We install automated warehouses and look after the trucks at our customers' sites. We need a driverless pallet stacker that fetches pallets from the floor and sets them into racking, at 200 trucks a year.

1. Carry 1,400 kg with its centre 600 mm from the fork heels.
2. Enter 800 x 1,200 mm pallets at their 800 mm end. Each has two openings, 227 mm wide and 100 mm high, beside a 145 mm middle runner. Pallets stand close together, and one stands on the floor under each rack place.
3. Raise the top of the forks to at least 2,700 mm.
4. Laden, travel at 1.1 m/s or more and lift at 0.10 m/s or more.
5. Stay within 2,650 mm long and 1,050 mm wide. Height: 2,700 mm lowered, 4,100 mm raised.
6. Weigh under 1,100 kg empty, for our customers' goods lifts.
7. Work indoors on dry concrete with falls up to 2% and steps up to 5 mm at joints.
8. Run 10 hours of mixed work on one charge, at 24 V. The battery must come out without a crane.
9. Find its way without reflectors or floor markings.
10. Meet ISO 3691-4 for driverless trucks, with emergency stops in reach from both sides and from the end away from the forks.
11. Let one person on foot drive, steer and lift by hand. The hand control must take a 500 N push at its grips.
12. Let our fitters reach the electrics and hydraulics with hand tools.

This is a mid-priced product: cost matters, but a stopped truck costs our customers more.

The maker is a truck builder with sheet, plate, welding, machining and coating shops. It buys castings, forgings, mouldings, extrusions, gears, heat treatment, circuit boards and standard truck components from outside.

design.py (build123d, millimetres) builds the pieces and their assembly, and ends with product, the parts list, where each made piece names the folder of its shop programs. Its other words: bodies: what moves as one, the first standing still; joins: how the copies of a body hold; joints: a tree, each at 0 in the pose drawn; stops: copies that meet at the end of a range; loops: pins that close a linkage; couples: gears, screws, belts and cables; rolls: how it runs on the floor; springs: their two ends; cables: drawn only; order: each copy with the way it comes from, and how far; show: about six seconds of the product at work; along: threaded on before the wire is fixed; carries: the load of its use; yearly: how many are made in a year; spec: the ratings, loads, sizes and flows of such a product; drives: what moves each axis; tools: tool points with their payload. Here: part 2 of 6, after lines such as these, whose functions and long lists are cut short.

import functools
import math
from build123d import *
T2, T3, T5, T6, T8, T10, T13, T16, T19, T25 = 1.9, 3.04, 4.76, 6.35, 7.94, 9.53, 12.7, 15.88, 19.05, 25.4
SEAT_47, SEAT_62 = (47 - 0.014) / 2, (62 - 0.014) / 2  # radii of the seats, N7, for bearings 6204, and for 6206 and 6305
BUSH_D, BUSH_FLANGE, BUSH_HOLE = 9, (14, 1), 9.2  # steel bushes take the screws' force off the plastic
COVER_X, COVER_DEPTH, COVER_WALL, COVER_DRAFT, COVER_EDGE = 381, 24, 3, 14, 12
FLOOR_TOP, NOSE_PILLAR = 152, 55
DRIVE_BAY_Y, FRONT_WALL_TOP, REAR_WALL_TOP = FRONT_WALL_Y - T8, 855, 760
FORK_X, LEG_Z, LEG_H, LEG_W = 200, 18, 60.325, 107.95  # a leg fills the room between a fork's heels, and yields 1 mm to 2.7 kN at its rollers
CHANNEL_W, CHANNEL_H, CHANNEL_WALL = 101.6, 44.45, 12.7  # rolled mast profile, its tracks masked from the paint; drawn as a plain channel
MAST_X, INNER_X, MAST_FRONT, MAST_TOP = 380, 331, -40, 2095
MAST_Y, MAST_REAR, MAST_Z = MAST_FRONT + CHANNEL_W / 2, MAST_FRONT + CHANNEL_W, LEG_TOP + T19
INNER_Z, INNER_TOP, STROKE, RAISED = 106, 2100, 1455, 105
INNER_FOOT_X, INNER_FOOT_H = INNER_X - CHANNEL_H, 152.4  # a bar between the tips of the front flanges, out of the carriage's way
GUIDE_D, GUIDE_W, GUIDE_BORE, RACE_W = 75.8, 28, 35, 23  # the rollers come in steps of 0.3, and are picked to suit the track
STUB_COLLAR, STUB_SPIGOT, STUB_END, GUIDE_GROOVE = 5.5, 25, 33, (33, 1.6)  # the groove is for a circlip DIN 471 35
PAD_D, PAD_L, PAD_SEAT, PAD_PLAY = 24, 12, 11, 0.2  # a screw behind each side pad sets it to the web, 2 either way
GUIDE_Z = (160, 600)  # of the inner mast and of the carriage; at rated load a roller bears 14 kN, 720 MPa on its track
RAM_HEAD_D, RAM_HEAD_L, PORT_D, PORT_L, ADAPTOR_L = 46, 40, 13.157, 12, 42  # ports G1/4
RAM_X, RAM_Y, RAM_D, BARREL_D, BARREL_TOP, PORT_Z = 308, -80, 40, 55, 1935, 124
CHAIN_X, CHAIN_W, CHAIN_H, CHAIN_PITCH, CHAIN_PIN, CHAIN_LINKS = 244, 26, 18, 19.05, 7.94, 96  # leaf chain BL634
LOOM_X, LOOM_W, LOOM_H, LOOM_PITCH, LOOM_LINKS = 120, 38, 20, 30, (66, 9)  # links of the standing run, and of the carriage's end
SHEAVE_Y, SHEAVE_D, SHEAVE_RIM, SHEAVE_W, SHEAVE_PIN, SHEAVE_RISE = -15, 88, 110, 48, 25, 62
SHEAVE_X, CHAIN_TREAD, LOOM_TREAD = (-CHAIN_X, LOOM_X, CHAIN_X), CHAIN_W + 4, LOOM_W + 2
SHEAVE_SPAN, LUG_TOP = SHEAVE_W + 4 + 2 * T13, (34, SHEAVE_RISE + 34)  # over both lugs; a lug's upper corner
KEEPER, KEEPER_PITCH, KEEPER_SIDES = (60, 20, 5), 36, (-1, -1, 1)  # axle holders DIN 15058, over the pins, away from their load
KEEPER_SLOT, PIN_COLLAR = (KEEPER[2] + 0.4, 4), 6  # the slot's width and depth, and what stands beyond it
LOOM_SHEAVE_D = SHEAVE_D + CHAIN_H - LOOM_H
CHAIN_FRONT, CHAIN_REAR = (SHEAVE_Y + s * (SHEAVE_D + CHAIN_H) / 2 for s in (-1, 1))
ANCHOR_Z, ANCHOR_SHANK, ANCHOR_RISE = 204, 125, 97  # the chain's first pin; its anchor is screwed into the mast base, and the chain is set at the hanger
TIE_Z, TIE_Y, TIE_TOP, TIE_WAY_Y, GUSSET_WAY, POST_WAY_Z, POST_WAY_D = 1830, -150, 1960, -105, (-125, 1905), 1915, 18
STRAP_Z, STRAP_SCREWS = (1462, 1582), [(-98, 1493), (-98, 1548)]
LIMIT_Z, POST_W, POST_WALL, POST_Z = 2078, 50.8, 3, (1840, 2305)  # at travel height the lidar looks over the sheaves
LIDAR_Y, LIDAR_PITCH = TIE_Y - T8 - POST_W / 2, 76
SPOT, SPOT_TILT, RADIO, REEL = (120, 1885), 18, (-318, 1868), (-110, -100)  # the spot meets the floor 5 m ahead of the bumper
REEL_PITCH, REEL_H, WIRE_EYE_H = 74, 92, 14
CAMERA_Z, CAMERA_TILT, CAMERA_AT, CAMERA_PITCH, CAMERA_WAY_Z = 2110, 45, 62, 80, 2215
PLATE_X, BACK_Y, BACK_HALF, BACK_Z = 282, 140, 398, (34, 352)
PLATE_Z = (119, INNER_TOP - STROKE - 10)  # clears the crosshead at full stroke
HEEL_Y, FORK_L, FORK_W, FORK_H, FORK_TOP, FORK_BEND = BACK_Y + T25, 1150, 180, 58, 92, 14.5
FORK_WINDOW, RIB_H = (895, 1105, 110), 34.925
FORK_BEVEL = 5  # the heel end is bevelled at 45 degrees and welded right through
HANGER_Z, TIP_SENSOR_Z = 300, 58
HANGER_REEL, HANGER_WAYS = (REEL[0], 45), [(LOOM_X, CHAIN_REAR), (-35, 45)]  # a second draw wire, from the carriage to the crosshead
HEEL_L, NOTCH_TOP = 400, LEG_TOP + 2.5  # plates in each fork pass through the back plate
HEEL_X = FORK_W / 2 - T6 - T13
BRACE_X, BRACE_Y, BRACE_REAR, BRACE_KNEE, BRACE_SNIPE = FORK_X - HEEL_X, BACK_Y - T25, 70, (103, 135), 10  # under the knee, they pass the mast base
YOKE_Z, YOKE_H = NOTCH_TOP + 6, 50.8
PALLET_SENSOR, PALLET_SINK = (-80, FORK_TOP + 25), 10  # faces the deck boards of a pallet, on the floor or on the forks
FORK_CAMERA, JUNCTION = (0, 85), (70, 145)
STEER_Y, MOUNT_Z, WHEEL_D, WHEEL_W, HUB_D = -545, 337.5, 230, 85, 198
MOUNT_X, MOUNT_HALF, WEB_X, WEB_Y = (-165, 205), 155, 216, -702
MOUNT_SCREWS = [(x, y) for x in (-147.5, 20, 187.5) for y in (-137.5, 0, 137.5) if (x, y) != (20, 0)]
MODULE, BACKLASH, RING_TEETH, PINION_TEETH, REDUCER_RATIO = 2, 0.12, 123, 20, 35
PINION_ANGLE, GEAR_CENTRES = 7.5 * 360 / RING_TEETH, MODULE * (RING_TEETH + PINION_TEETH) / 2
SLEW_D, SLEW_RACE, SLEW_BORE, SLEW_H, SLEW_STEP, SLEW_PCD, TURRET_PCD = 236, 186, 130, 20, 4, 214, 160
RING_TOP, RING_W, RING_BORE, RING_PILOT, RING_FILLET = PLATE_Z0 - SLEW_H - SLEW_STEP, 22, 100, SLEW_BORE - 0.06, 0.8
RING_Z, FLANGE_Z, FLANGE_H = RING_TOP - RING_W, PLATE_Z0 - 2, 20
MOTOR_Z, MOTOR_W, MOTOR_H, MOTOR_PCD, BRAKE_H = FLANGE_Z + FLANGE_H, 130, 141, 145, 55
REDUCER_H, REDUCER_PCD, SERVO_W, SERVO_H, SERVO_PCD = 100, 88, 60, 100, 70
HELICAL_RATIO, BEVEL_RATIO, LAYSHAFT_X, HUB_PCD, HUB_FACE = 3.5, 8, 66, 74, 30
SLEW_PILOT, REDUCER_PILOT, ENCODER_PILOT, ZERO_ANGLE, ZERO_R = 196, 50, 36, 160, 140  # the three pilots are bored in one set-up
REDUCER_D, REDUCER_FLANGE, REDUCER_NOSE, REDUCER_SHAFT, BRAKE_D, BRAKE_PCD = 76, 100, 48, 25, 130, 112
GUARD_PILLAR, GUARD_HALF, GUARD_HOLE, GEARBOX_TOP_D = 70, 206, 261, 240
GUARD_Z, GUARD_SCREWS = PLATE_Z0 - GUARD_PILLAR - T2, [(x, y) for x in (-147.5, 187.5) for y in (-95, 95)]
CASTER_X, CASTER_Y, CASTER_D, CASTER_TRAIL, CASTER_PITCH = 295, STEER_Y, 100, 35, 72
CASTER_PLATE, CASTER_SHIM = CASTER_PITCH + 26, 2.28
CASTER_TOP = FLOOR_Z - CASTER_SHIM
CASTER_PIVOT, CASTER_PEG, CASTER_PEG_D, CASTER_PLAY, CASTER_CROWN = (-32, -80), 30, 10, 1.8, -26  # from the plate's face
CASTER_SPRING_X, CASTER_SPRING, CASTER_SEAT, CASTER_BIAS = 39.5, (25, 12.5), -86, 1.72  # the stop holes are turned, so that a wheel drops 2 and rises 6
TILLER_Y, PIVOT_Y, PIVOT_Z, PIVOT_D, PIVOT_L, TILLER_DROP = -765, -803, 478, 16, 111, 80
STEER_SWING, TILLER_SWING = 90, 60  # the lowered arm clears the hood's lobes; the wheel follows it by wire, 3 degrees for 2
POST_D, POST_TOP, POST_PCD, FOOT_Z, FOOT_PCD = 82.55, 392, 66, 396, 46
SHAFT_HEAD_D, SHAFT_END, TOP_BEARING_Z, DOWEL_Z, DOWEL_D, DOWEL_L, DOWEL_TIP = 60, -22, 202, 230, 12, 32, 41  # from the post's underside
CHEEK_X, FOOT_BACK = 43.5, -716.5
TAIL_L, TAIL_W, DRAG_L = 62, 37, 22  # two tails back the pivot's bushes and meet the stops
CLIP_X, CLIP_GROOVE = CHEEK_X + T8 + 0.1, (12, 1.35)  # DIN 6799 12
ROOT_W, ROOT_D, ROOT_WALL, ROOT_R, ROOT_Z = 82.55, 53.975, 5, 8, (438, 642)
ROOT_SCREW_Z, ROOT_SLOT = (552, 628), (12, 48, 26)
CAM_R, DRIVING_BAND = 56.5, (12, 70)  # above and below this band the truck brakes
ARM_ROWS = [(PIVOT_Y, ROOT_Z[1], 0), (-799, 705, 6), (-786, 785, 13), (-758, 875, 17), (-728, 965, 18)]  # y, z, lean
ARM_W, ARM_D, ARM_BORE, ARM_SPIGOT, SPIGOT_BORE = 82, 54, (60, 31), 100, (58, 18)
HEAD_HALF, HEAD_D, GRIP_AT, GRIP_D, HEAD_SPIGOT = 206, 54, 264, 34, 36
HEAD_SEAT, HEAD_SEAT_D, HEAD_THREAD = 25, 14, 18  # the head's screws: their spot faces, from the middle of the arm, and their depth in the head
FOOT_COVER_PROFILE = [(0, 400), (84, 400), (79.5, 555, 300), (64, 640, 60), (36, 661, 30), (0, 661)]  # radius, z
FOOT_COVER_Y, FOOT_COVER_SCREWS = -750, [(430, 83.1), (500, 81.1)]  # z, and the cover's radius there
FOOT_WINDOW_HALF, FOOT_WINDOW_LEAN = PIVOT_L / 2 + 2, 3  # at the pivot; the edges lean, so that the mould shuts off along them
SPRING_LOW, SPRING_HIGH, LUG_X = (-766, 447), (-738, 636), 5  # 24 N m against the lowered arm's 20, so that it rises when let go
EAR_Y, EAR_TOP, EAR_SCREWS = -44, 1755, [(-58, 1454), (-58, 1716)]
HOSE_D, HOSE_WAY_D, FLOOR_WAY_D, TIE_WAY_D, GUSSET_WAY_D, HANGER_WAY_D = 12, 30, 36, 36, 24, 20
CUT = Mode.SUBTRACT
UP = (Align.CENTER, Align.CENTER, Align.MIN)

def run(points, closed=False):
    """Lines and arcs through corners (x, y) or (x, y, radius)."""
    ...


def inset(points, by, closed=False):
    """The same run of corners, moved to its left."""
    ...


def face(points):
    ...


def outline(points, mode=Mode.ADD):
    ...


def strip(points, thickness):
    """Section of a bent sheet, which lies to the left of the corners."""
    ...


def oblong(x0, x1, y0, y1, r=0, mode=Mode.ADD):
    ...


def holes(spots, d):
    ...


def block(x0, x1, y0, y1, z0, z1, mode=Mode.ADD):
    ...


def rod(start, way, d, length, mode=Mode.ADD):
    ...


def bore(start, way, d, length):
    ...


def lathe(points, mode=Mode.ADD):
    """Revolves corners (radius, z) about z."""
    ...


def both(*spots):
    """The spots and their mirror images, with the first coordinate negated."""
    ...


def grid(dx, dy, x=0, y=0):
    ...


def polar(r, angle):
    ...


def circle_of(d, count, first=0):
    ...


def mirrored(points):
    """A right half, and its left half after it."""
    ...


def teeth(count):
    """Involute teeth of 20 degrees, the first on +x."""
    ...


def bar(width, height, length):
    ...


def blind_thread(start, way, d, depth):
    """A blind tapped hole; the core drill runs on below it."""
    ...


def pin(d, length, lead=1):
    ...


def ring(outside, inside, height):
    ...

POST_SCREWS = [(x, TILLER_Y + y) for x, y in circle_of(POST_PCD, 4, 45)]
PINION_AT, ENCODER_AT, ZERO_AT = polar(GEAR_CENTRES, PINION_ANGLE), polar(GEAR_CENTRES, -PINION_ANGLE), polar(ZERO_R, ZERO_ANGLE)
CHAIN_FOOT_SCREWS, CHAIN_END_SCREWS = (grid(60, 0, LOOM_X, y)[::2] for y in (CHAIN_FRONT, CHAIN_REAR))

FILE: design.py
def make_top_tie():
    with BuildPart() as p:
        with BuildSketch():
            outline(mirrored([(MAST_X - T8, TIE_Y), (MAST_X - T8, MAST_FRONT), (INNER_X + 6, MAST_FRONT), (INNER_X + 3, MAST_FRONT - 3),
                              (INNER_FOOT_X + 11, MAST_FRONT - 3), (INNER_FOOT_X + 2, MAST_FRONT - 12)]))  # the inner mast's foot passes it
            holes(both((RAM_X, RAM_Y)), BARREL_D + 0.6)
            for x in SHEAVE_X:
                oblong(x - 23, x + 23, CHAIN_FRONT - 16, MAST_FRONT + 5, 5, CUT)
            holes(grid(REEL_PITCH, 0, *REEL)[::2], 6)
            holes([(x, TIE_WAY_Y) for x, _ in BOX_WAYS], TIE_WAY_D)
        extrude(amount=T13)
    return p.part


def make_tie_face():
    with BuildPart() as p:
        with BuildSketch():
            oblong(-MAST_X, MAST_X, TIE_Z - 10, TIE_TOP, 6)
            holes([spot for at in (SPOT, RADIO) for spot in grid(40, 0, *at)[::2]], 5.5)
            holes([(x, z + 22) for x, z in (SPOT, RADIO)] + [(0, POST_WAY_Z)], POST_WAY_D)
        extrude(amount=T8)
    return p.part


def make_tie_gusset():
    with BuildPart() as p:
        with BuildSketch():
            oblong(TIE_Y, MAST_FRONT, TIE_Z - 4, TIE_TOP - 6)
            holes([GUSSET_WAY], GUSSET_WAY_D)
        extrude(amount=T8)
    return p.part


def make_lidar_post():
    with BuildPart() as p:
        with BuildSketch():
            RectangleRounded(POST_W, POST_W, 6)
            RectangleRounded(POST_W - 2 * POST_WALL, POST_W - 2 * POST_WALL, 6 - POST_WALL, mode=CUT)
        extrude(amount=POST_Z[1] - POST_Z[0])
        bore((0, 0, POST_WAY_Z - POST_Z[0]), (0, 1, 0), POST_WAY_D, POST_W)
        bore((0, 0, CAMERA_WAY_Z - POST_Z[0]), (0, -1, 0), POST_WAY_D, POST_W)
    return p.part


POST_FRONT = LIDAR_Y - POST_W / 2
CAMERA_KNEE = Plane((0, POST_FRONT, CAMERA_Z), x_dir=(1, 0, 0), z_dir=(0, *polar(1, 180 + CAMERA_TILT)))
CAMERA_TIP = CAMERA_KNEE.from_local_coords((0, CAMERA_AT + 38, 0))
CAMERA_RUN = [(POST_FRONT, CAMERA_Z - 50), (POST_FRONT, CAMERA_Z, 7), (CAMERA_TIP.Y, CAMERA_TIP.Z)]
CAMERA_SCREWS = grid(CAMERA_PITCH, 0)[::2]


def make_camera_bracket():
    """Its section lies in the truck's y and z; its axis z is the truck's x."""
    with BuildPart() as p:
        extrude(strip(CAMERA_RUN, T3), CAMERA_PITCH / 2 + 15, both=True)
        for (x, up), d in (((0, 22), 16), *((spot, 5.5) for spot in CAMERA_SCREWS)):
            at = CAMERA_KNEE.from_local_coords((x, CAMERA_AT + up, 0))
            bore((at.Y, at.Z, x), (CAMERA_KNEE.z_dir.Y, CAMERA_KNEE.z_dir.Z, 0), d, T3)
    return p.part


def make_lidar_table():
    with BuildPart() as p:
        with BuildSketch():
            RectangleRounded(104, 104, 12)
            holes(grid(LIDAR_PITCH, LIDAR_PITCH), 6.6)
            holes([(0, 0)], 24)
        extrude(amount=T6)
    return p.part


def make_box_strap():
    low, high = STRAP_Z
    with BuildPart() as p:
        with BuildSketch():
            outline([(-132, low, 5), (MAST_REAR + 5, low, 8), (100, low + 22, 10), (100, high - 22, 10), (MAST_REAR + 5, high, 8), (-132, high, 5)])
            holes(STRAP_SCREWS, 9)
        extrude(amount=T13)
    return p.part


def make_box_buffer():
    (_, low), (_, high) = STRAP_SCREWS
    with BuildPart() as p:
        add(bar(T25, T25, high - low + 30))
        for _, z in STRAP_SCREWS:
            bore((0, -T25, z - low + 15), (0, 1, 0), 8, 2 * T25)
    return p.part


def make_box_lug():
    with BuildPart() as p:
        with BuildSketch():
            outline([(MAST_FRONT, -16), (MAST_FRONT, 16), (-72, 16, 6), (-72, -16, 6)])
            holes([(EAR_SCREWS[0][0], 0)], 6)
        extrude(amount=T8)
    return p.part


def make_inner_foot():
    """Stands half proud of the flanges, so that a fillet runs down each side of it, clear of the tracks."""
    return bar(T19, INNER_FOOT_H, 2 * INNER_FOOT_X)


def make_crosshead():
    with BuildPart() as p:
        with BuildSketch():
            oblong(-INNER_X - 12, INNER_X + 12, RAM_Y - 35, MAST_REAR + 12, 12)
            holes(both((RAM_X, RAM_Y)), 13.5)
            holes([REEL, HANGER_REEL], 6)
            for x, half in zip(SHEAVE_X, (CHAIN_W / 2 + 4, LOOM_W / 2 + 3, CHAIN_W / 2 + 4)):
                for y in (CHAIN_FRONT, CHAIN_REAR):
                    oblong(x - half, x + half, y - 15, y + 15, 6, CUT)
        extrude(amount=T19)
    return p.part


KEEPER_Y = SHEAVE_PIN / 2 - KEEPER_SLOT[1] + KEEPER[1] / 2 + 0.3  # over the pin's axis
KEEPER_SCREWS = both((KEEPER_PITCH / 2, KEEPER_Y))


def make_sheave_lug():
    with BuildPart() as p:
        with BuildSketch():
            outline(mirrored([(62, 0), (*LUG_TOP, 12)]))
            holes([(0, SHEAVE_RISE)], SHEAVE_PIN)
            holes(shifted(KEEPER_SCREWS, (0, SHEAVE_RISE)), 8)
        extrude(amount=T13)
    return p.part


SHEAVE_FLANK = 1.5


def sheave(diameter, tread):
    half, rim = SHEAVE_W / 2, SHEAVE_RIM / 2
    with BuildPart() as p:  # seats for two bearings 6305
        lathe([(r, z) for z, r in mirrored([(half - 17, 28), (half - 17, SEAT_62), (half - 1, SEAT_62), (half, 32), (half, rim - 0.5), (half - 0.5, rim),
            (tread / 2 + SHEAVE_FLANK, rim), (tread / 2, diameter / 2)])])
    return p.part


def make_sheave():
    return sheave(SHEAVE_D, CHAIN_TREAD)


def make_loom_sheave():
    return sheave(LOOM_SHEAVE_D, LOOM_TREAD)


def make_sheave_sleeve():
    return ring(34, SHEAVE_PIN + 0.5, SHEAVE_W - 2 * 17)


def make_sheave_pin():
    """The keeper lies in its slot, and stops it from walking and from turning."""
    wide, deep = KEEPER_SLOT
    with BuildPart() as p:
        add(pin(SHEAVE_PIN - 0.02, SHEAVE_SPAN + wide + PIN_COLLAR))
        block(-SHEAVE_PIN, SHEAVE_PIN, SHEAVE_PIN / 2 - deep, SHEAVE_PIN, SHEAVE_SPAN, SHEAVE_SPAN + wide, CUT)
    return p.part


def make_keeper():
    """The pin's axis is its origin."""
    length, width, thickness = KEEPER
    with BuildPart() as p:
        with BuildSketch():
            with Locations((0, KEEPER_Y)):
                Rectangle(length, width)
            holes(KEEPER_SCREWS, 9)
        extrude(amount=thickness)
    return p.part


STUB_ROOT = 0.2 - CHANNEL_WALL  # the spigot ends flush with the web, on which the carriage's pads slide


def make_guide_stub():
    """The side pad lies in its end, on a screw M12."""
    r, spigot, (groove, wide) = GUIDE_BORE / 2 + 0.01, STUB_SPIGOT / 2 - 0.1, GUIDE_GROOVE
    seat_end, floor = STUB_COLLAR + RACE_W, STUB_END - PAD_SEAT
    with BuildPart() as p:
        lathe([(6, STUB_ROOT), (spigot - 1, STUB_ROOT), (spigot, STUB_ROOT + 1), (spigot, 0), (22, 0), (22, STUB_COLLAR), (r, STUB_COLLAR), (r, seat_end),
               (groove / 2, seat_end), (groove / 2, seat_end + wide), (r, seat_end + wide), (r, STUB_END - 1), (r - 1, STUB_END),
               (PAD_D / 2, STUB_END), (PAD_D / 2, floor), (6, floor)])
    return p.part


def make_side_pad():
    return pin(PAD_D - 0.04, PAD_L)


def make_guide_clip():
    groove, _ = GUIDE_GROOVE
    with BuildPart() as p:
        with BuildSketch():
            Circle(groove / 2 + 4)
            Circle(groove / 2, mode=CUT)
            oblong(0, groove, -2, 2, mode=CUT)
        extrude(amount=1.5)
    return p.part


def make_guide_race():
    return race(50, GUIDE_BORE, RACE_W, 0.6)


def make_guide_roller():
    with BuildPart() as p:
        lathe([(25.02, 0), (GUIDE_D / 2, 0, 1), (GUIDE_D / 2, GUIDE_W, 1), (25.02, GUIDE_W)])
    return p.part


PORT_FACE = BARREL_D / 2 - 3


def make_lift_barrel():
    r, top, ram = BARREL_D / 2, BARREL_TOP - MAST_Z, RAM_D / 2 + 0.05
    low, port = RAM_FOOT - MAST_Z, PORT_Z - MAST_Z
    gland = low + RAM_HEAD_L + STROKE
    with BuildPart() as p:
        lathe([(0, 0), (r, 0, 1), (r, top, 2), (ram, top), (ram, gland), (RAM_HEAD_D / 2, gland), (RAM_HEAD_D / 2, low), (0, low)])
        bore((0, 0, 0), (0, 0, 1), 12, 18)
        bore((0, -PORT_FACE, port), (0, -1, 0), 24, r)
        bore((0, -PORT_FACE, port), (0, 1, 0), PORT_D, PORT_L + 2)
        bore((0, -PORT_FACE, port), (0, 1, 0), 8, r)
        bore((0, 0, port - 2), (0, 0, 1), 6, low)
    return p.part


def make_port_adaptor():
    """G1/4 to the hose's cone, with the hose's swivel nut on it."""
    with BuildPart() as p:
        rod((0, 0, -PORT_L), (0, 0, 1), PORT_D, PORT_L + ADAPTOR_L)
        for z, high in ((0, 8), (ADAPTOR_L - 16, 16)):
            with BuildSketch(Plane.XY.offset(z)):
                RegularPolygon(19 / 2, 6, major_radius=False)
            extrude(amount=high)
        bore((0, 0, -PORT_L), (0, 0, 1), 6, PORT_L + ADAPTOR_L)
    return p.part


RAM_FOOT = 330


def make_lift_ram():
    """A plunger: oil passes through the grooves of its guide head, so that only the rod's area works."""
    length, head = INNER_TOP - RAM_FOOT, RAM_HEAD_D / 2 - 0.05
    with BuildPart() as p:
        lathe([(0, 0), (head, 0, 1), (head, RAM_HEAD_L), (RAM_D / 2, RAM_HEAD_L), (RAM_D / 2, length, 1), (0, length)])
        with PolarLocations(RAM_D / 2 + 5.2, 4):
            Box(10, 12, RAM_HEAD_L, align=UP, mode=CUT)
        bore((0, 0, length), (0, 0, -1), 12, 28)
    return p.part


def make_chain():
    # The standing run, from its anchor up, as one piece; the rest, which winds over the sheave, is among the cables
    r, waist = CHAIN_H / 2, CHAIN_H / 2 - 3
    with BuildPart() as p:
        with BuildSketch(Plane.YZ):
            with Locations(*[(0, k * CHAIN_PITCH) for k in range(CHAIN_LINKS + 1)]):
                Circle(r)
            oblong(-waist, waist, 0, CHAIN_LINKS * CHAIN_PITCH)
            holes([(0, 0)], CHAIN_PIN)
        extrude(amount=CHAIN_W / 2, both=True)
        block(-6.2, 6.2, -r, r, -r, r + 1, CUT)
    return p.part


def make_chain_anchor():
    """Hangs from its pin at the origin."""
    with BuildPart() as p:
        with BuildSketch(Plane.YZ):
            oblong(-10, 10, -30, 9, 6)
        extrude(amount=6, both=True)
        rod((-CHAIN_W / 2, 0, 0), (1, 0, 0), CHAIN_PIN, CHAIN_W)
        rod((0, 0, -20), (0, 0, -1), 16, ANCHOR_SHANK - 20)
    return p.part


def links(count):
    """A straight run of the energy chain on its end bracket."""
    x, y, length = LOOM_W / 2, LOOM_H / 2, count * LOOM_PITCH
    with BuildPart() as p:
        block(-2 * x, 2 * x, -15, 15, 0, 5)
        block(-x, x, -y, y, 0, length)
        with BuildSketch(Plane.XZ.offset(y - 3)):
            with Locations(*[(0, (k + 0.5) * LOOM_PITCH) for k in range(1, count)]):
                Rectangle(LOOM_W - 8, 12)
        extrude(amount=4, mode=CUT)
        block(4 - x, x - 4, 2.5 - y, y - 2.5, 0, length, CUT)
        for screw, _ in CHAIN_FOOT_SCREWS:
            bore((screw - LOOM_X, 0, 0), (0, 0, 1), 6.6, 5)
    return p.part


def make_energy_chain():
    # The standing run, as one piece; the links that wind over the sheave are among the cables
    with BuildPart() as p:
        add(links(LOOM_LINKS[0]))
        block(-LOOM_W, 0, 2.5 - LOOM_H / 2, LOOM_H / 2 - 2.5, 14, 68, CUT)
    return p.part


def make_energy_chain_end():
    """The last links, on the carriage. The case on their bracket holds a sprung take-up, which keeps the chain taut as the lift chains stretch."""
    with BuildPart() as p:
        block(-LOOM_W / 2 - 4, LOOM_W / 2 + 4, -15, 15, 0, 75)
        block(-LOOM_W / 2, LOOM_W / 2, -LOOM_H / 2, LOOM_H / 2, 0, 75, CUT)
        add(links(LOOM_LINKS[1]))
        bore((0, 0, 0), (0, 0, 1), HANGER_WAY_D + 4, 3)
    return p.part


# ---------------------------------------------------------------- carriage
def make_roller_plate():
    low, high = PLATE_Z
    with BuildPart() as p:
        with BuildSketch():
            outline([(MAST_Y - 34, low, 8), (MAST_REAR + 20, low, 50), (BRACE_Y, BACK_Z[0], 10), (BACK_Y, BACK_Z[0]), (BACK_Y, BACK_Z[1] - 10),
                     (MAST_Y + 40, high, 10), (MAST_Y - 34, high, 8)])
            holes([(MAST_Y, z) for z in GUIDE_Z], STUB_SPIGOT)
        extrude(amount=T16)
    return p.part


def make_web_plate():
    """Stands behind a fork's inner heel, and reaches up to the chain hanger; its corner clears the hanger's weld."""
    with BuildPart() as p:
        with BuildSketch():
            outline([(BRACE_Y, BACK_Z[0], 10), (BACK_Y, BACK_Z[0]), (BACK_Y, HANGER_Z - BRACE_SNIPE), (BACK_Y - BRACE_SNIPE, HANGER_Z), (BRACE_REAR, HANGER_Z),
                     (BRACE_REAR, BRACE_KNEE[1], 30), (BRACE_Y, BRACE_KNEE[0], 20)])
        extrude(amount=T13)
    return p.part


def make_yoke_bar():
    return bar(T25, YOKE_H, PLATE_X - T16 - BRACE_X - T13)


def make_chain_hanger():
    half = PLATE_X - T16
    with BuildPart() as p:
        with BuildSketch():
            oblong(-half, half, CHAIN_REAR - 30, BACK_Y)
            holes(both((CHAIN_X, CHAIN_REAR)), 17.5)
            holes(HANGER_WAYS, HANGER_WAY_D)
            holes(CHAIN_END_SCREWS + grid(REEL_PITCH, 0, *HANGER_REEL)[::2], 6)
        extrude(amount=T19)
    return p.part


TIP_WAYS = both((FORK_X - 78, FORK_TOP - 18))


def make_back_plate():
    """Its notches are the carriage's stop: once the chains have stretched, they land on the legs before anything else meets."""
    low, high = BACK_Z
    with BuildPart() as p:
        with BuildSketch():
            oblong(-BACK_HALF, BACK_HALF, low, high, 22)
            for x in (-FORK_X, FORK_X):
                oblong(x - HEEL_X - 0.25, x + HEEL_X + 0.25, 0, NOTCH_TOP, mode=CUT)
            oblong(-235, 235, 185, 265, 30, CUT)
            holes([PALLET_SENSOR], 18)
            holes([FORK_CAMERA], 40)
            holes(grid(84, 0, *FORK_CAMERA)[::2] + grid(84, 0, *JUNCTION)[::2], 5)
            holes(TIP_WAYS, 8)
        extrude(amount=T25)
    return p.part


FORK_RUN = [(FORK_W / 2, -FORK_H), (FORK_W / 2, 0, FORK_BEND + T6), (-FORK_W / 2, 0, FORK_BEND + T6), (-FORK_W / 2, -FORK_H)]


def fork_shell():
    """Runs along z from its tip."""
    near, far, wide = FORK_WINDOW
    with BuildPart() as p:
        extrude(strip(FORK_RUN, T6), FORK_L - T6)
        with BuildSketch(Plane.XZ.offset(-1)):
            oblong(-wide / 2, wide / 2, TIP_Y - far, TIP_Y - near, 8)
        extrude(amount=T6 + 2, mode=CUT)
    return p.part


def make_fork():
    with BuildPart() as p:
        add(fork_shell())
        skin = Pos(0, 0, FORK_L - T6) * Wire(run(FORK_RUN))
        chamfer([e for e in p.edges().group_by(Axis.Z)[-1] if skin.distance_to(e @ 0.5) < 0.01], FORK_BEVEL)
    return p.part


TIP_Y = HEEL_Y + FORK_L - T6


def make_fork_rib():
    return bar(T13, RIB_H, FORK_L - 250)


def make_fork_heel():
    """Lies beside a rib. Its tongue locates the fork in the back plate and ends flush behind it. It backs the root weld; the pull goes through that weld."""
    low, top, end = FORK_TOP - FORK_H, FORK_TOP - T6 - 0.15, HEEL_Y + HEEL_L
    with BuildPart() as p:
        with BuildSketch():
            outline([(BACK_Y, low), (end - 100, low, 200), (end, top - 15, 5), (end, top), (HEEL_Y + 0.3, top), (HEEL_Y + 0.3, NOTCH_TOP), (BACK_Y, NOTCH_TOP)])
        extrude(amount=T13)
    return p.part


def make_fork_tip():
    with BuildPart() as p:
        with BuildSketch():
            outline([(x, y, *(r or [3])) for x, y, *r in FORK_RUN])
            holes([(0, TIP_SENSOR_Z - FORK_TOP)], 18)
        extrude(amount=T6)
    return p.part


# ---------------------------------------------------------------- drive unit
SLEW_SCREWS = [polar(SLEW_PCD / 2, a + b) for a in (60, 180, 300) for b in (-8, 8)] + [polar(SLEW_PCD / 2, a) for a in (0, 120, 240)]
TURRET_SCREWS = [polar(TURRET_PCD / 2, a + b) for a in (0, 90, 180, 270) for b in (-14, 14)]
MOTOR_SCREWS, HUB_SCREWS, BRAKE_SCREWS = circle_of(MOTOR_PCD, 4, 45), circle_of(HUB_PCD, 6), circle_of(BRAKE_PCD, 3, 90)
REDUCER_SCREWS, SERVO_SCREWS, ENCODER_SCREWS = circle_of(REDUCER_PCD, 4, PINION_ANGLE + 45), circle_of(SERVO_PCD, 4, 45), circle_of(54, 3)
MOTOR_SHAFT, PINION_BORE, PINION_W, ENCODER_SHAFT = 22, 20, 24, 10
PINION_Z = RING_Z - 1
NOSE_END = PINION_Z + PINION_W + 2 - MOUNT_Z  # the reducer's last bearing lies in its nose, just over the pinion


def shifted(spots, by):
    return [(x + by[0], y + by[1]) for x, y in spots]


def key(shaft, z0, z1, mode=Mode.ADD):
    """A key DIN 6885 toward +x; cut, its keyway in the hub."""
    wide, proud = {14: (5, 2), 20: (6, 2.5), 22: (6, 2.5)}[shaft]
    half, top = (wide / 2, proud + 0.3) if mode == CUT else (wide / 2 - 0.01, proud)
    block(0, shaft / 2 + top, -half, half, z0, z1, mode)


def make_drive_plate():
    with BuildPart() as p:
        with BuildSketch():
            oblong(*MOUNT_X, -MOUNT_HALF, MOUNT_HALF, 8)
            holes([(0, 0)], SLEW_PILOT)
            holes(MOUNT_SCREWS + [ZERO_AT], 12)
            holes(SLEW_SCREWS, 9)
            holes([PINION_AT], REDUCER_PILOT)
            holes(shifted(REDUCER_SCREWS, PINION_AT) + GUARD_SCREWS, 6)
            holes([ENCODER_AT], ENCODER_PILOT)
            holes(shifted(ENCODER_SCREWS, ENCODER_AT), 4)
        extrude(amount=T16)
    return p.part


GUARD_RUN = [(WEB_Y - 1, MOUNT_Z - 7), (WEB_Y - 1, GUARD_Z, 2 * T2 + 2), (DRIVE_BAY_Y - 11, GUARD_Z)]


def make_gear_guard():
    """Keeps fingers and grit out of the steering gears. Its section lies in the truck's y and z; its axis z is the truck's x."""
    with BuildPart() as p:
        extrude(strip(GUARD_RUN, T2), GUARD_HALF, both=True)
        bore((STEER_Y, GUARD_Z, 0), (0, 1, 0), GUARD_HOLE, T2)
        for x, y in GUARD_SCREWS:
            bore((STEER_Y + y, GUARD_Z, x), (0, 1, 0), 6.6, T2)
    return p.part


def make_slewing_outer():
    r, spigot = SLEW_RACE / 2 + 0.05, SLEW_PILOT / 2 - 0.025
    with BuildPart() as p:
        lathe([(r, 0), (SLEW_D / 2, 0, 1), (SLEW_D / 2, SLEW_H, 1), (spigot, SLEW_H), (spigot, SLEW_H + 4), (spigot - 1, SLEW_H + 5), (r, SLEW_H + 5), (r, 14),
               (r + 4, 10), (r, 6)])
        for x, y in SLEW_SCREWS:
            bore((x, y, 0), (0, 0, 1), 8, SLEW_H)
    return p.part


def make_slewing_inner():
    r, high = SLEW_RACE / 2, FLANGE_Z - RING_TOP
    with BuildPart() as p:
        lathe([(SLEW_BORE / 2, 0, 1), (r, 0), (r, SLEW_STEP + 6), (r + 4, SLEW_STEP + 10), (r, SLEW_STEP + 14), (r, high), (SLEW_BORE / 2, high, 1)])
        for x, y in TURRET_SCREWS:
            bore((x, y, 0), (0, 0, 1), 9, high)
    return p.part


def make_ring_gear():
    r, pilot = RING_BORE / 2, RING_PILOT / 2
    with BuildPart() as p:
        extrude(teeth(RING_TEETH), RING_W)
        lathe([(0, RING_W), (pilot, RING_W), (pilot, RING_W + 3), (pilot - 1, RING_W + 4), (0, RING_W + 4)])
        fillet(p.edges().filter_by(GeomType.CIRCLE).filter_by(lambda e: abs(e.radius - pilot) < 0.01).sort_by(Axis.Z)[0], RING_FILLET)
        lathe([(0, 0), (r + 1, 0), (r, 1), (r, RING_W + 3), (r + 1, RING_W + 4), (0, RING_W + 4)], CUT)
        for x, y in TURRET_SCREWS:
            bore((x, y, 0), (0, 0, 1), 9, RING_W)
    return p.part

def make_motor_flange():
    r, pilot = 91, RING_PILOT / 2
    with BuildPart() as p:  # 110 pilot of a 130 servo frame
        lathe([(55, -4), (pilot - 1, -4), (pilot, -3), (pilot, 0), (r - 1, 0), (r, 1), (r, FLANGE_H - 1), (r - 1, FLANGE_H), (56, FLANGE_H), (55, FLANGE_H - 1)])
        for spots, d in ((TURRET_SCREWS, 9), (MOTOR_SCREWS, 8)):
            for x, y in spots:
                bore((x, y, 0), (0, 0, 1), d, FLANGE_H)
    return p.part


def make_pinion():
    with BuildPart() as p:
        extrude(teeth(PINION_TEETH), PINION_W)
        lathe([(0, 0), (PINION_BORE / 2 + 0.5, 0), (PINION_BORE / 2, 0.5), (PINION_BORE / 2, PINION_W - 0.5), (PINION_BORE / 2 + 0.5, PINION_W), (0, PINION_W)], CUT)
        key(PINION_BORE, 0, PINION_W, CUT)
    return p.part


def make_encoder_gear():
    with BuildPart() as p:
        extrude(teeth(PINION_TEETH), 12)
        rod((0, 0, 0), (0, 0, -1), 26, 12)
        bore((0, 0, -12), (0, 0, 1), ENCODER_SHAFT, 24)
        bore((0, 0, -6), (1, 0, 0), 4, 14)
    return p.part


def make_wheel_hub():
    """Its outer face is z = 0."""
    r, web = HUB_D / 2, WHEEL_W / 2 - HUB_FACE
    with BuildPart() as p:
        lathe([(26, 0), (r - 1, 0), (r, 1), (r, WHEEL_W - 1), (r - 1, WHEEL_W), (88, WHEEL_W), (86, web + 4), (82, web), (26, web), (25, web - 1), (25, 1)])
        for x, y in HUB_SCREWS:
            bore((x, y, 0), (0, 0, 1), 11, web)
    return p.part


def make_tyre():
    with BuildPart() as p:
        lathe([(HUB_D / 2, 0), (WHEEL_D / 2, 0, 5), (WHEEL_D / 2, WHEEL_W, 5), (HUB_D / 2, WHEEL_W)])
    return p.part


AXLE_Z, STAGE_Z, CROWN_X, CROWN_R = WHEEL_D / 2, (243, 258), 78, 70
INPUT_R = LAYSHAFT_X / (1 + HELICAL_RATIO)


def make_gearbox_case():
    """Stands on the steering axis, with the floor at z = 0."""
    low, high = STAGE_Z
    with BuildPart() as p:
        rod((0, 0, low - 7), (0, 0, 1), GEARBOX_TOP_D, RING_Z - low + 7)
        rod((LAYSHAFT_X, 0, low - 7), (0, 0, 1), 118, RING_Z - low + 4)
        rod((0, 0, RING_Z), (0, 0, 1), 99.94, FLANGE_Z - RING_Z - 10)
        with BuildSketch(Plane.YZ.offset(WHEEL_W / 2 + 4)):
            outline([(-80, AXLE_Z - 80, 79), (80, AXLE_Z - 80, 79), (80, AXLE_Z + 30), (52, low), (-52, low), (-80, AXLE_Z + 30)])
        extrude(amount=56)
        rod((-HUB_FACE + 16, 0, AXLE_Z), (1, 0, 0), 104, 65)
        with BuildSketch(Plane.XY.offset(RING_Z - 14)):
            add(Rot(0, 0, ZERO_ANGLE) * face([(100, -14), (ZERO_R + 8, -8), (ZERO_R + 8, 8), (100, 14)]))
        extrude(amount=10)
        bore((0, 0, low - 1), (0, 0, 1), 40.1, 100)
        bore((LAYSHAFT_X, 0, low - 1), (0, 0, 1), 106, high - low + 2)
        bore((LAYSHAFT_X, 0, AXLE_Z + 50), (0, 0, 1), 22.1, low - AXLE_Z - 50)
        bore((-HUB_FACE, 0, AXLE_Z), (1, 0, 0), 45.1, HUB_FACE + CROWN_X)
        bore((LAYSHAFT_X - 12, 0, AXLE_Z), (1, 0, 0), 2 * CROWN_R + 4, CROWN_X - LAYSHAFT_X + 25)
        for x, y in TURRET_SCREWS:
            bore((x, y, RING_Z), (0, 0, -1), 8, 15)
    return p.part


def make_gearbox_input():
    low, high = STAGE_Z
    with BuildPart() as p:
        lathe([(0, low), (INPUT_R - 0.2, low), (INPUT_R - 0.2, high + 2), (20, high + 2), (20, FLANGE_Z - 10), (MOTOR_SHAFT / 2, FLANGE_Z - 10),
               (MOTOR_SHAFT / 2, MOTOR_Z - 60), (0, MOTOR_Z - 60)])
        key(MOTOR_SHAFT, MOTOR_Z - 58, FLANGE_Z, CUT)
    return p.part


def make_gearbox_layshaft():
    low, high = STAGE_Z
    r, foot = LAYSHAFT_X - INPUT_R - 0.2, AXLE_Z + CROWN_R - 18
    with BuildPart() as p:
        lathe([(0, foot), (CROWN_R / BEVEL_RATIO, foot), (11, foot + 18), (11, low), (r, low), (r, high), (0, high)])
    return p.part


def make_gearbox_output():
    """Lies along z, which is the truck's x."""
    with BuildPart() as p:
        lathe([(0, -HUB_FACE - 10), (24.97, -HUB_FACE - 10, 1), (24.97, -HUB_FACE), (50, -HUB_FACE), (50, -HUB_FACE + 15), (22.5, -HUB_FACE + 15), (22.5, CROWN_X),
               (CROWN_R - 18, CROWN_X - 2), (CROWN_R, CROWN_X), (CROWN_R, CROWN_X + 12), (0, CROWN_X + 12)])
        for x, y in HUB_SCREWS:
            bore((x, y, -HUB_FACE), (0, 0, 1), 10, 15)
    return p.part


def stator(width, height, pilot, shaft, screws, hole, flange):
    """A servo motor's frame and winding, on its flange at z = 0."""
    with BuildPart() as p:
        with BuildSketch():
            RectangleRounded(width, width, width / 16)
            holes(screws, hole)
        extrude(amount=height)
        with BuildSketch(Plane.XY.offset(flange)):
            for sx, sy in grid(2, 2):
                a = abs(screws[0][0]) - 0.9 * hole
                oblong(*sorted((sx * a, sx * width)), *sorted((sy * a, sy * width)), 0.6 * hole)
        extrude(amount=height, mode=CUT)
        rod((0, 0, 0), (0, 0, -1), pilot - 0.04, 3)
        bore((0, 0, -3), (0, 0, 1), shaft + 0.06, height + 3)
        bore((0, 0, flange + 8), (0, 0, 1), 0.55 * width + 1, height - flange - 30)
    return p.part


def rotor(width, height, shaft, flange, low, high, keys):
    r = 0.55 * width / 2
    with BuildPart() as p:
        lathe([(0, low), (shaft / 2, low, 0.5), (shaft / 2, flange + 8.2), (r, flange + 8.2), (r, height - 22.2), (shaft / 2, height - 22.2), (shaft / 2, high),
               (0, high)])
        for ends in keys:
            key(shaft, *ends)
    return p.part


def make_traction_stator():
    with BuildPart() as p:
        add(stator(MOTOR_W, MOTOR_H, 110, MOTOR_SHAFT, MOTOR_SCREWS, 9, 12))
        block(-30, 30, MOTOR_W / 2 - 1, MOTOR_W / 2 + 18, MOTOR_H - 45, MOTOR_H)
        for x, y in BRAKE_SCREWS:
            bore((x, y, MOTOR_H), (0, 0, -1), 6, 14)
    return p.part


def make_traction_rotor():
    return rotor(MOTOR_W, MOTOR_H, MOTOR_SHAFT, 12, -58, MOTOR_H + BRAKE_H + 10, [(-56, -31), (MOTOR_H + 1, MOTOR_H + 11)])


def make_brake_body():
    with BuildPart() as p:
        lathe([(49, 0), (BRAKE_D / 2, 0), (BRAKE_D / 2, BRAKE_H, 2), (MOTOR_SHAFT / 2 + 1, BRAKE_H), (MOTOR_SHAFT / 2 + 1, 12.2), (49, 12.2)])
        for x, y in BRAKE_SCREWS:
            bore((x, y, 0), (0, 0, 1), 6.6, BRAKE_H)
        for x in (-24, 24):
            bore((x, 0, BRAKE_H), (0, 0, -1), 4, 12)
    return p.part


def make_brake_disc():
    with BuildPart() as p:
        add(ring(95, MOTOR_SHAFT, 11.8))
        key(MOTOR_SHAFT, 0, 11.8, CUT)
    return p.part


def make_motor_encoder():
    with BuildPart() as p:
        lathe([(12, 0), (30, 0), (30, 4), (19, 4), (19, 26, 3), (0, 26), (0, 11), (12, 11)])
        for x in (-24, 24):
            bore((x, 0, 0), (0, 0, 1), 4.5, 4)
    return p.part


def make_reducer_case():
    nose, pilot, r, shaft = REDUCER_NOSE / 2, REDUCER_PILOT / 2 - 0.03, REDUCER_D / 2, REDUCER_SHAFT / 2 + 0.03
    with BuildPart() as p:
        lathe([(0, NOSE_END), (nose, NOSE_END, 1), (nose, -15), (pilot, -14), (pilot, 0), (REDUCER_FLANGE / 2, 0), (REDUCER_FLANGE / 2, 10), (r, 10),
               (r, REDUCER_H - 18, 2), (0, REDUCER_H - 18)])
        with BuildSketch(Plane.XY.offset(REDUCER_H - 18)):
            RectangleRounded(SERVO_W, SERVO_W, 4)
            holes(SERVO_SCREWS, 5)
        extrude(amount=18)
        lathe([(0, NOSE_END), (shaft, NOSE_END), (shaft, 12), (r - 6, 12), (r - 6, REDUCER_H - 40), (13.03, REDUCER_H - 40), (13.03, REDUCER_H - 4), (25, REDUCER_H - 4),
               (25, REDUCER_H), (0, REDUCER_H)], CUT)
        for x, y in REDUCER_SCREWS:
            bore((x, y, 0), (0, 0, 1), 6.6, 10)
    return p.part


def make_reducer_input():
    with BuildPart() as p:
        lathe([(0, 31), (5, 31), (5, REDUCER_H - 40), (13, REDUCER_H - 40), (13, REDUCER_H - 5), (7, REDUCER_H - 5), (7, REDUCER_H - 32), (0, REDUCER_H - 32)])
        key(14, REDUCER_H - 30, REDUCER_H, CUT)
    return p.part


def make_reducer_output():
    low, end, shaft, carrier = PINION_Z - MOUNT_Z, PINION_BORE / 2 - 0.01, REDUCER_SHAFT / 2, REDUCER_D / 2 - 6.5
    with BuildPart() as p:
        lathe([(0, low + 0.5), (end, low + 0.5, 0.5), (end, low + PINION_W), (shaft, low + PINION_W), (shaft, 12.1), (carrier, 12.1), (carrier, REDUCER_H - 40.2),
               (5.5, REDUCER_H - 40.2), (5.5, 30), (0, 30)])
        key(PINION_BORE, low + 1, low + PINION_W - 1)
        bore((0, 0, low), (0, 0, 1), 6, 18)
    return p.part


def make_steering_stator():
    with BuildPart() as p:
        add(stator(SERVO_W, SERVO_H, 50, 14, SERVO_SCREWS, 5.5, 7))
        rod((0, 0, SERVO_H), (0, 0, 1), 38, 6)
    return p.part


def make_steering_rotor():
    return rotor(SERVO_W, SERVO_H, 14, 7, -30, SERVO_H - 5, [(-28, -8)])


def make_steering_encoder():
    with BuildPart() as p:
        lathe([(5.03, -8), (ENCODER_PILOT / 2 - 0.03, -8, 0.5), (ENCODER_PILOT / 2 - 0.03, 0), (32, 0), (32, 4), (21, 4), (21, 42, 3), (0, 42), (0, 20), (5.03, 20)])
        for x, y in ENCODER_SCREWS:
            bore((x, y, 0), (0, 0, 1), 4.5, 4)
    return p.part


ENCODER_GEAR_Z = RING_Z + 6


def make_encoder_shaft():
    with BuildPart() as p:
        add(pin(ENCODER_SHAFT - 0.02, MOUNT_Z + 19.9 - ENCODER_GEAR_Z + 12, 0.5))
        block(ENCODER_SHAFT / 2 - 1, ENCODER_SHAFT, -5, 5, 0, 12, CUT)  # flat for the set screw
    return p.part


def caster_flange(thickness):
    """Hangs from z = 0."""
    with BuildPart() as p:
        with BuildSketch():
            RectangleRounded(CASTER_PLATE, CASTER_PLATE, 10)
            holes(grid(CASTER_PITCH, CASTER_PITCH), 9)
        extrude(amount=-thickness)
    return p.part


def make_caster_shim():
    """Its gauge is picked so that the wheel has 6 to rise; a thinner one goes in before the drive tyre has worn by 1."""
    with BuildPart() as p:
        add(flat(CASTER_SHIM) * caster_flange(CASTER_SHIM))
    return p.part


def make_caster_plate():
    with BuildPart() as p:
        add(caster_flange(8))
        lathe([(0, -8), (12, -8), (12, -18), (17, -18), (17, -22), (0, -22)])
    return p.part


CASTER_SPRINGS = both((CASTER_SPRING_X, 0))


def make_caster_fork():
    """Hangs from the plate's face at z = 0; the arm's pivot and its stop peg pass through the lug at its front."""
    (y, z), (outside, inside) = CASTER_PIVOT, CASTER_SPRING
    with BuildPart() as p:
        rod((0, 0, CASTER_CROWN), (0, 0, 1), 76, -8.1 - CASTER_CROWN)
        block(-CASTER_SPRING_X - outside / 2, CASTER_SPRING_X + outside / 2, -outside / 2, outside / 2, CASTER_CROWN, CASTER_CROWN + 8)
        with BuildSketch(Plane.YZ):
            outline([(y - 12, z - 12, 11), (y + 12, z - 12, 11), (y + 12, CASTER_CROWN + 8), (y - 12, CASTER_CROWN + 8)])
        extrude(amount=20.8, both=True)
        rod((-27, y, z), (1, 0, 0), 12, 54)
        rod((-27, y, z + CASTER_PEG), (1, 0, 0), CASTER_PEG_D, 54)
        for x, _ in CASTER_SPRINGS:
            rod((x, 0, CASTER_CROWN), (0, 0, -1), inside - 1, 6)
        lathe([(0, -8), (12.05, -8), (12.05, -17.9), (17.1, -17.9), (17.1, -22.1), (0, -22.1)], CUT)
    return p.part


def make_caster_arm():
    (y, z), (outside, inside), axle = CASTER_PIVOT, CASTER_SPRING, CASTER_D / 2 - CASTER_TOP
    with BuildPart() as p:
        rod((-26, CASTER_TRAIL, axle), (1, 0, 0), 15, 52)
        for x in (-26, 21):
            with BuildSketch(Plane.YZ.offset(x)):
                outline([(y - 14, z - 14, 12), (CASTER_TRAIL + 15, axle - 16, 12), (CASTER_TRAIL + 15, axle + 14, 12), (y + 14, z + 14, 10), (y + 14, z + CASTER_PEG + 14, 12),
                         (y - 14, z + CASTER_PEG + 14, 12)])
                holes([CASTER_PIVOT], 12.06)
                holes(shifted([polar(CASTER_PEG, 90 - CASTER_BIAS)], CASTER_PIVOT), CASTER_PEG_D + 2 * CASTER_PLAY)
            extrude(amount=5)
        for x, _ in CASTER_SPRINGS:
            block(*sorted((math.copysign(24, x), x + math.copysign(outside / 2, x))), -outside / 2, outside / 2, CASTER_SEAT - 8, CASTER_SEAT)
            rod((x, 0, CASTER_SEAT), (0, 0, 1), inside - 1, 6)
    return p.part


def make_caster_spring():
    return ring(*CASTER_SPRING, CASTER_CROWN - CASTER_SEAT)


def make_caster_wheel():
    with BuildPart() as p:
        lathe([(r, z) for z, r in mirrored([(20.8, 7.53), (20.8, 16), (14, 20), (14, 34), (20, 38), (20, CASTER_D / 2)])])
    return p.part


# ---------------------------------------------------------------- tiller
POST_H = POST_TOP - FLOOR_TOP
FOOT_SCREWS = circle_of(FOOT_PCD, 4, 45)
FOOT_TOP, SWITCH_AT = FOOT_Z + T16, (LUG_X + T13 / 2, PIVOT_Z - 10)
SWITCH_SCREWS = grid(16, 0, *SWITCH_AT)[::2]
NOTCH_Z, NOTCH_APEX = DOWEL_Z - DOWEL_D / 2 - 2, (0, -(DOWEL_D / 2 + 0.05) / math.sin(math.radians(TILLER_SWING)))
NOTCH_ENDS = shifted([polar(60, 90 + s * TILLER_SWING) for s in (1, -1)], NOTCH_APEX)


def make_tiller_post():
    """A bearing 6204 sits below and a 6206 above; the ends of the notch in its rim stop the swivel."""
    r, rim, seat_z = POST_D / 2, SHAFT_HEAD_D / 2 + 1.5, TOP_BEARING_Z
    with BuildPart() as p:
        lathe([(24, 0), (r - 1, 0), (r, 1), (r, POST_H - 1), (r - 1, POST_H), (rim + 0.5, POST_H), (rim, POST_H - 0.5), (rim, seat_z + 17), (SEAT_62, seat_z + 16),
               (SEAT_62, seat_z), (27, seat_z), (27, seat_z - 3), (19.05, seat_z - 3), (19.05, 14), (SEAT_47, 14), (SEAT_47, 0.5)])
        with BuildSketch(Plane.XY.offset(NOTCH_Z)):
            outline([NOTCH_ENDS[0], NOTCH_APEX, NOTCH_ENDS[1], (0, POST_D)])
        extrude(amount=POST_H - NOTCH_Z, mode=CUT)
        for x, y in POST_SCREWS:
            blind_thread((x, y - TILLER_Y, 0), (0, 0, 1), 8, 18)
        bore((0, 0, DOWEL_Z), (-1, 0, 0), 10, r)
    return p.part


def make_swivel_drag():
    """A spring plunger, whose pin ends at z = 0 and rubs on the shaft's head, so that the tiller stays where it is turned."""
    with BuildPart() as p:
        lathe([(0, 0), (2.25, 0, 0.5), (2.25, 2), (5, 2), (5, 2 + DRAG_L), (0, 2 + DRAG_L)])
        socket(3, 2 + DRAG_L, 4)
    return p.part


def make_tiller_shaft():
    """The underside of the post is z = 0."""
    r, shoulder, top = SHAFT_HEAD_D / 2, TOP_BEARING_Z + 16, FOOT_Z - FLOOR_TOP
    with BuildPart() as p:
        lathe([(0, SHAFT_END), (7, SHAFT_END), (8, SHAFT_END + 1), (8, -1), (6.5, -1), (6.5, 3), (9.5, 3), (9.99, 3.5), (9.99, 20), (14.5, 40),
               (14.5, TOP_BEARING_Z - 2), (15.005, TOP_BEARING_Z), (15.005, shoulder), (18, shoulder), (18, shoulder + 2), (r, shoulder + 2), (r, top), (0, top)])
        for x, y in FOOT_SCREWS:
            bore((x, y, shoulder + 2), (0, 0, 1), 8, top)
        bore((0, DOWEL_TIP - DOWEL_L, DOWEL_Z), (0, 1, 0), DOWEL_D, DOWEL_L)
    return p.part


def make_foot_base():
    half = CHEEK_X + T8 + 4
    with BuildPart() as p:
        with BuildSketch():
            oblong(-half, half, -46, FOOT_BACK - TILLER_Y + T6 + 5, 6)
            holes(FOOT_SCREWS, 9)
        extrude(amount=T16)
    return p.part


def make_foot_cheek():
    with BuildPart() as p:
        with BuildSketch():
            outline([(TILLER_Y - 40, FOOT_TOP), (FOOT_BACK, FOOT_TOP), (FOOT_BACK, 540), (PIVOT_Y + 25, 530, 20), (PIVOT_Y - 22, PIVOT_Z + 18, 20),
                     (PIVOT_Y - 22, PIVOT_Z - 20, 20)])
            holes([(PIVOT_Y, PIVOT_Z)], PIVOT_D)
            holes([SPRING_LOW], 18)  # for the key of the gas spring's screw
        extrude(amount=T8)
    return p.part


def make_tiller_stop():
    """Welded inside a cheek, with the pivot as its origin. The upright arm leans on its front; a tail of the lowered arm bears flat on its underside."""
    tail, back = Vector(*polar(1, TILLER_DROP - 90)), Vector(*polar(TAIL_W / 2, TILLER_DROP))
    near, far = (back + tail * reach for reach in (TAIL_L - 15, TAIL_L + 8))
    with BuildPart() as p:
        with BuildSketch():
            outline([(near.X, near.Y), (far.X, far.Y), (far.X, 50, 4), (ROOT_D / 2, 50), (ROOT_D / 2, 36), (near.X - 2, 26, 10)])
        extrude(amount=T19)
    return p.part


def make_tail():
    """Welded inside the root, with the pivot as its origin."""
    with BuildPart() as p:
        with BuildSketch():
            oblong(-TAIL_W / 2, TAIL_W / 2, -TAIL_L, 22, 4)
            holes([(0, 0)], PIVOT_D + 4)
        extrude(amount=T10)
    return p.part


def make_foot_back():
    with BuildPart() as p:
        with BuildSketch():
            outline(mirrored([(CHEEK_X + T8, FOOT_TOP), (CHEEK_X + T8, 542), (19, SPRING_HIGH[1] + 11, 6)]))
            holes([(0, z) for z, _ in FOOT_COVER_SCREWS], 6)
            holes(SWITCH_SCREWS, 3)
        extrude(amount=T6)
    return p.part


def make_spring_lug():
    """Reaches along x from the face that it is welded to."""
    reach = FOOT_BACK - SPRING_HIGH[0]
    with BuildPart() as p:
        with BuildSketch():
            outline([(0, -10), (reach + 9, -10, 8), (reach + 9, 10, 8), (0, 10)])
            holes([(reach, 0)], 6)
        extrude(amount=T13)
    return p.part


def make_tail_lug():
    """Takes the gas spring; its rim passes 2 from the tiller switch while the arm is in the driving band."""
    first, last = DRIVING_BAND
    rim = shifted([polar(CAM_R, -angle) for angle in (first, (first + last) / 2, last)], (PIVOT_Y, PIVOT_Z))
    back = PIVOT_Y + ROOT_D / 2
    with BuildPart() as p:
        with BuildSketch():
            with BuildLine():
                ThreePointArc(*rim)
                Polyline(rim[2], (rim[2][0], ROOT_Z[0]), (back, ROOT_Z[0]), (back, PIVOT_Z), rim[0])
            make_face()
            holes([SPRING_LOW], 6)
        extrude(amount=T13, dir=(0, 0, 1))
    return p.part


def make_tiller_root():
    """The pivot is z = 0."""
    with BuildPart() as p:
        with BuildSketch(Plane.XY.offset(ROOT_Z[0] - PIVOT_Z)):
            RectangleRounded(ROOT_W, ROOT_D, ROOT_R)
            RectangleRounded(ROOT_W - 2 * ROOT_WALL, ROOT_D - 2 * ROOT_WALL, ROOT_R - ROOT_WALL, mode=CUT)
        extrude(amount=ROOT_Z[1] - ROOT_Z[0])
        bore((-ROOT_W, 0, 0), (1, 0, 0), PIVOT_D + 4, 2 * ROOT_W)
        with BuildSketch(Plane.XZ):
            with Locations((0, ROOT_SLOT[0])):
                SlotOverall(*ROOT_SLOT[1:], rotation=90)
        extrude(amount=ROOT_D, mode=CUT)
        for z in ROOT_SCREW_Z:
            bore((0, 0, z - PIVOT_Z), (0, 1, 0), 9, ROOT_D)
    return p.part


def make_pivot_bush():
    with BuildPart() as p:
        lathe([(PIVOT_D / 2 + 0.02, 2), (14, 2), (14, 0), (PIVOT_D / 2 + 2.02, 0), (PIVOT_D / 2 + 2.02, -12), (PIVOT_D / 2 + 0.02, -12)])
    return p.part


def make_pivot_pin():
    groove, wide = CLIP_GROOVE
    with BuildPart() as p:
        add(pin(PIVOT_D - 0.03, PIVOT_L, 0.5))
        for z in (PIVOT_L / 2 - CLIP_X - wide, PIVOT_L / 2 + CLIP_X):
            lathe([(groove / 2, z), (PIVOT_D, z), (PIVOT_D, z + wide), (groove / 2, z + wide)], CUT)
    return p.part


def make_pivot_clip():
    with BuildPart() as p:
        with BuildSketch():
            Circle(11.5)
            Circle(CLIP_GROOVE[0] / 2, mode=CUT)
            oblong(0, 12, -5.1, 5.1, mode=CUT)
        extrude(amount=1.3)
    return p.part


def arm_plane(y, z, lean, on=0):
    """Square to the arm at a row, with the foot of the arm as the origin."""
    return Plane((0, y - PIVOT_Y, z - ROOT_Z[1]), x_dir=(1, 0, 0), z_dir=(0, *polar(1, 90 - lean))).offset(on)


def arm_section(width, depth, r):
    """Drafted 2 degrees each way from x = 0, the parting."""
    edge = depth / 2 - width / 2 * math.tan(math.radians(2))
    return face([(0, -depth / 2), (width / 2, -edge, r), (width / 2, edge, r), (0, depth / 2), (-width / 2, edge, r), (-width / 2, -edge, r)])


SPIGOT = (ROOT_W - 2 * ROOT_WALL - 2.4, ROOT_D - 2 * ROOT_WALL - 2)  # room for a sand casting
SPIGOT_AT = Pos(0, 0.95)  # its screws draw it against the back of the root
HEAD_SCREWS = [(-16, -18), (16, -18)]


def arm_loft(section, past=0, first=0):
    """Through the rows; the neck, which takes the head's spigot, is straight."""
    neck = arm_plane(*ARM_ROWS[-1], -HEAD_SPIGOT - 4)
    loft([*(arm_plane(*row) * section for row in ARM_ROWS[first:-1]), neck * section])
    extrude(neck * section, HEAD_SPIGOT + 4 + past, dir=neck.z_dir)


@functools.cache
def arm_body():
    with BuildPart() as p:
        arm_loft(arm_section(ARM_W, ARM_D + 1, 11))
        extrude(SPIGOT_AT * arm_section(*SPIGOT, 6), ARM_SPIGOT, dir=(0, 0, -1))
    return p.part


@functools.cache
def arm_core(prints=1):
    """It widens only above the shoulder, so that the spigot keeps its full wall into the arm and is fed through it."""
    narrow, wide = SPIGOT_AT * arm_section(*SPIGOT_BORE, 5), arm_section(*ARM_BORE, 8)
    with BuildPart() as p:
        arm_loft(wide, prints, first=1)
        loft([narrow, arm_plane(*ARM_ROWS[1]) * wide])
        extrude(narrow, ARM_SPIGOT + prints, dir=(0, 0, -1))
    return p.part


def make_tiller_arm():
    top = arm_plane(*ARM_ROWS[-1])
    with BuildPart() as p:
        add(arm_body())
        add(arm_core(), mode=CUT)
        for z in ROOT_SCREW_Z:
            bore((0, 0, z - ROOT_Z[1]), (0, 1, 0), 8, ARM_D)
        for x, z in HEAD_SCREWS:
            bore(top.from_local_coords((x, 0, z)), top.y_dir, 6.6, ARM_D)
            bore(top.from_local_coords((x, HEAD_SEAT, z)), top.y_dir, HEAD_SEAT_D, ARM_D)
    return p.part


# The head stands on z = 0 with its spigot below; its front is -y.
HORN = [(ARM_W / 2, 0), (ARM_W / 2 + 2, 88, 70), (HEAD_HALF - 14, 158, 90), (HEAD_HALF + 3, 245, 90), (HEAD_HALF - 24, GRIP_AT + 70, 20)]
BOWL = [(HEAD_HALF - 24, GRIP_AT + 19), (HEAD_HALF - 24, 166, 75), (60, 146, 200)]


def make_head_frame():
    with BuildPart() as p:
        with BuildSketch(Plane.XZ):
            outline(mirrored([(ARM_W / 2, -40, 15), *HORN]))
        extrude(amount=HEAD_D / 2, both=True)
        fillet([e for e in p.edges() if abs(abs(e.center().Y) - HEAD_D / 2) < 1e-3], 14)
        block(-300, 300, -50, 50, 0, GRIP_AT + 19, Mode.INTERSECT)
        with BuildSketch(Plane.XZ):
            outline(mirrored(BOWL[::-1]))
        extrude(amount=HEAD_D, both=True, mode=CUT)
        extrude(arm_section(ARM_BORE[0] - 1.5, ARM_BORE[1] - 1.5, 8), HEAD_SPIGOT, dir=(0, 0, -1))
        for x, z in HEAD_SCREWS:
            bore((x, ARM_BORE[1] / 2, z), (0, -1, 0), 6, HEAD_THREAD)
    return p.part


def make_head_centre():
    top, inner = GRIP_AT + 19, HEAD_HALF - 40
    with BuildPart() as p:
        with BuildSketch(Plane.XZ):
            outline(mirrored(BOWL[::-1] + [(inner, top), (inner, 184, 42), (38, 178, 30), (38, top - 6)]))
        extrude(amount=HEAD_D / 2 - 1, both=True)
        with BuildSketch(Plane.YZ):
            outline([(-HEAD_D / 2 + 2, 165), (HEAD_D / 2 - 2, 165), (46, 215, 20), (46, top - 6), (-36, top - 6), (-36, 215, 20)])
        extrude(amount=36, both=True)
        for x in (-17, 17):
            rod((x, 40, 240), (0, 1, 0), 20, 9)  # lift and lower buttons
    return p.part


def make_grip():
    return pin(GRIP_D, HEAD_HALF - 40 - 76, 1)


def make_throttle():
    with BuildPart() as p:
        lathe([(0, 0), (37, 0, 3), (35, 18, 6), (24, 38, 4), (0, 38)])
        with BuildSketch(Plane.XY.offset(4)):
            SlotOverall(84, 14, rotation=35)
        extrude(amount=30, taper=4)
    return p.part


def make_belly_button():
    with BuildPart() as p:
        with BuildSketch(Plane.YZ):
            outline([(-37, 0), (47, 0), (47, 46, 32), (-37, 54, 26)])
        extrude(amount=38, both=True)
        fillet([e for e in p.edges() if abs(e.center().X) > 37 and e.center().Z > 1], 7)
    return p.part


def foot_cover_body(wall):
    (_, low), *side = FOOT_COVER_PROFILE
    side = inset(side, wall)
    with BuildPart() as p:
        lathe([(0, low), (side[0][0], low), *side[1:]])
    return p.part


def foot_cover_window():
    """The room in which the tiller's root swings."""
    low, knee = ((FOOT_WINDOW_HALF + (PIVOT_Z - z) * math.tan(math.radians(FOOT_WINDOW_LEAN)), z) for z in (380, 545))
    with BuildPart() as p:
        with BuildSketch(Plane.XZ.offset(FOOT_COVER_Y - PIVOT_Y - ROOT_D / 2 - 5)):
            outline(mirrored([low, (*knee, 60), (ROOT_W / 2 + 3.5, 590, 60), (ROOT_W / 2 + 1, 700)]))
        extrude(amount=100)
    return p.part


def foot_cover_shell():
    with BuildPart() as p:
        add(foot_cover_body(0))
        add(foot_cover_body(COVER_WALL), mode=CUT)
        add(foot_cover_window(), mode=CUT)
    return p.part


def make_foot_cover():
    with BuildPart() as p:
        add(foot_cover_shell())
        for z, _ in FOOT_COVER_SCREWS:
            bore((0, 50, z), (0, 1, 0), BUSH_HOLE, 50)
    return p.part
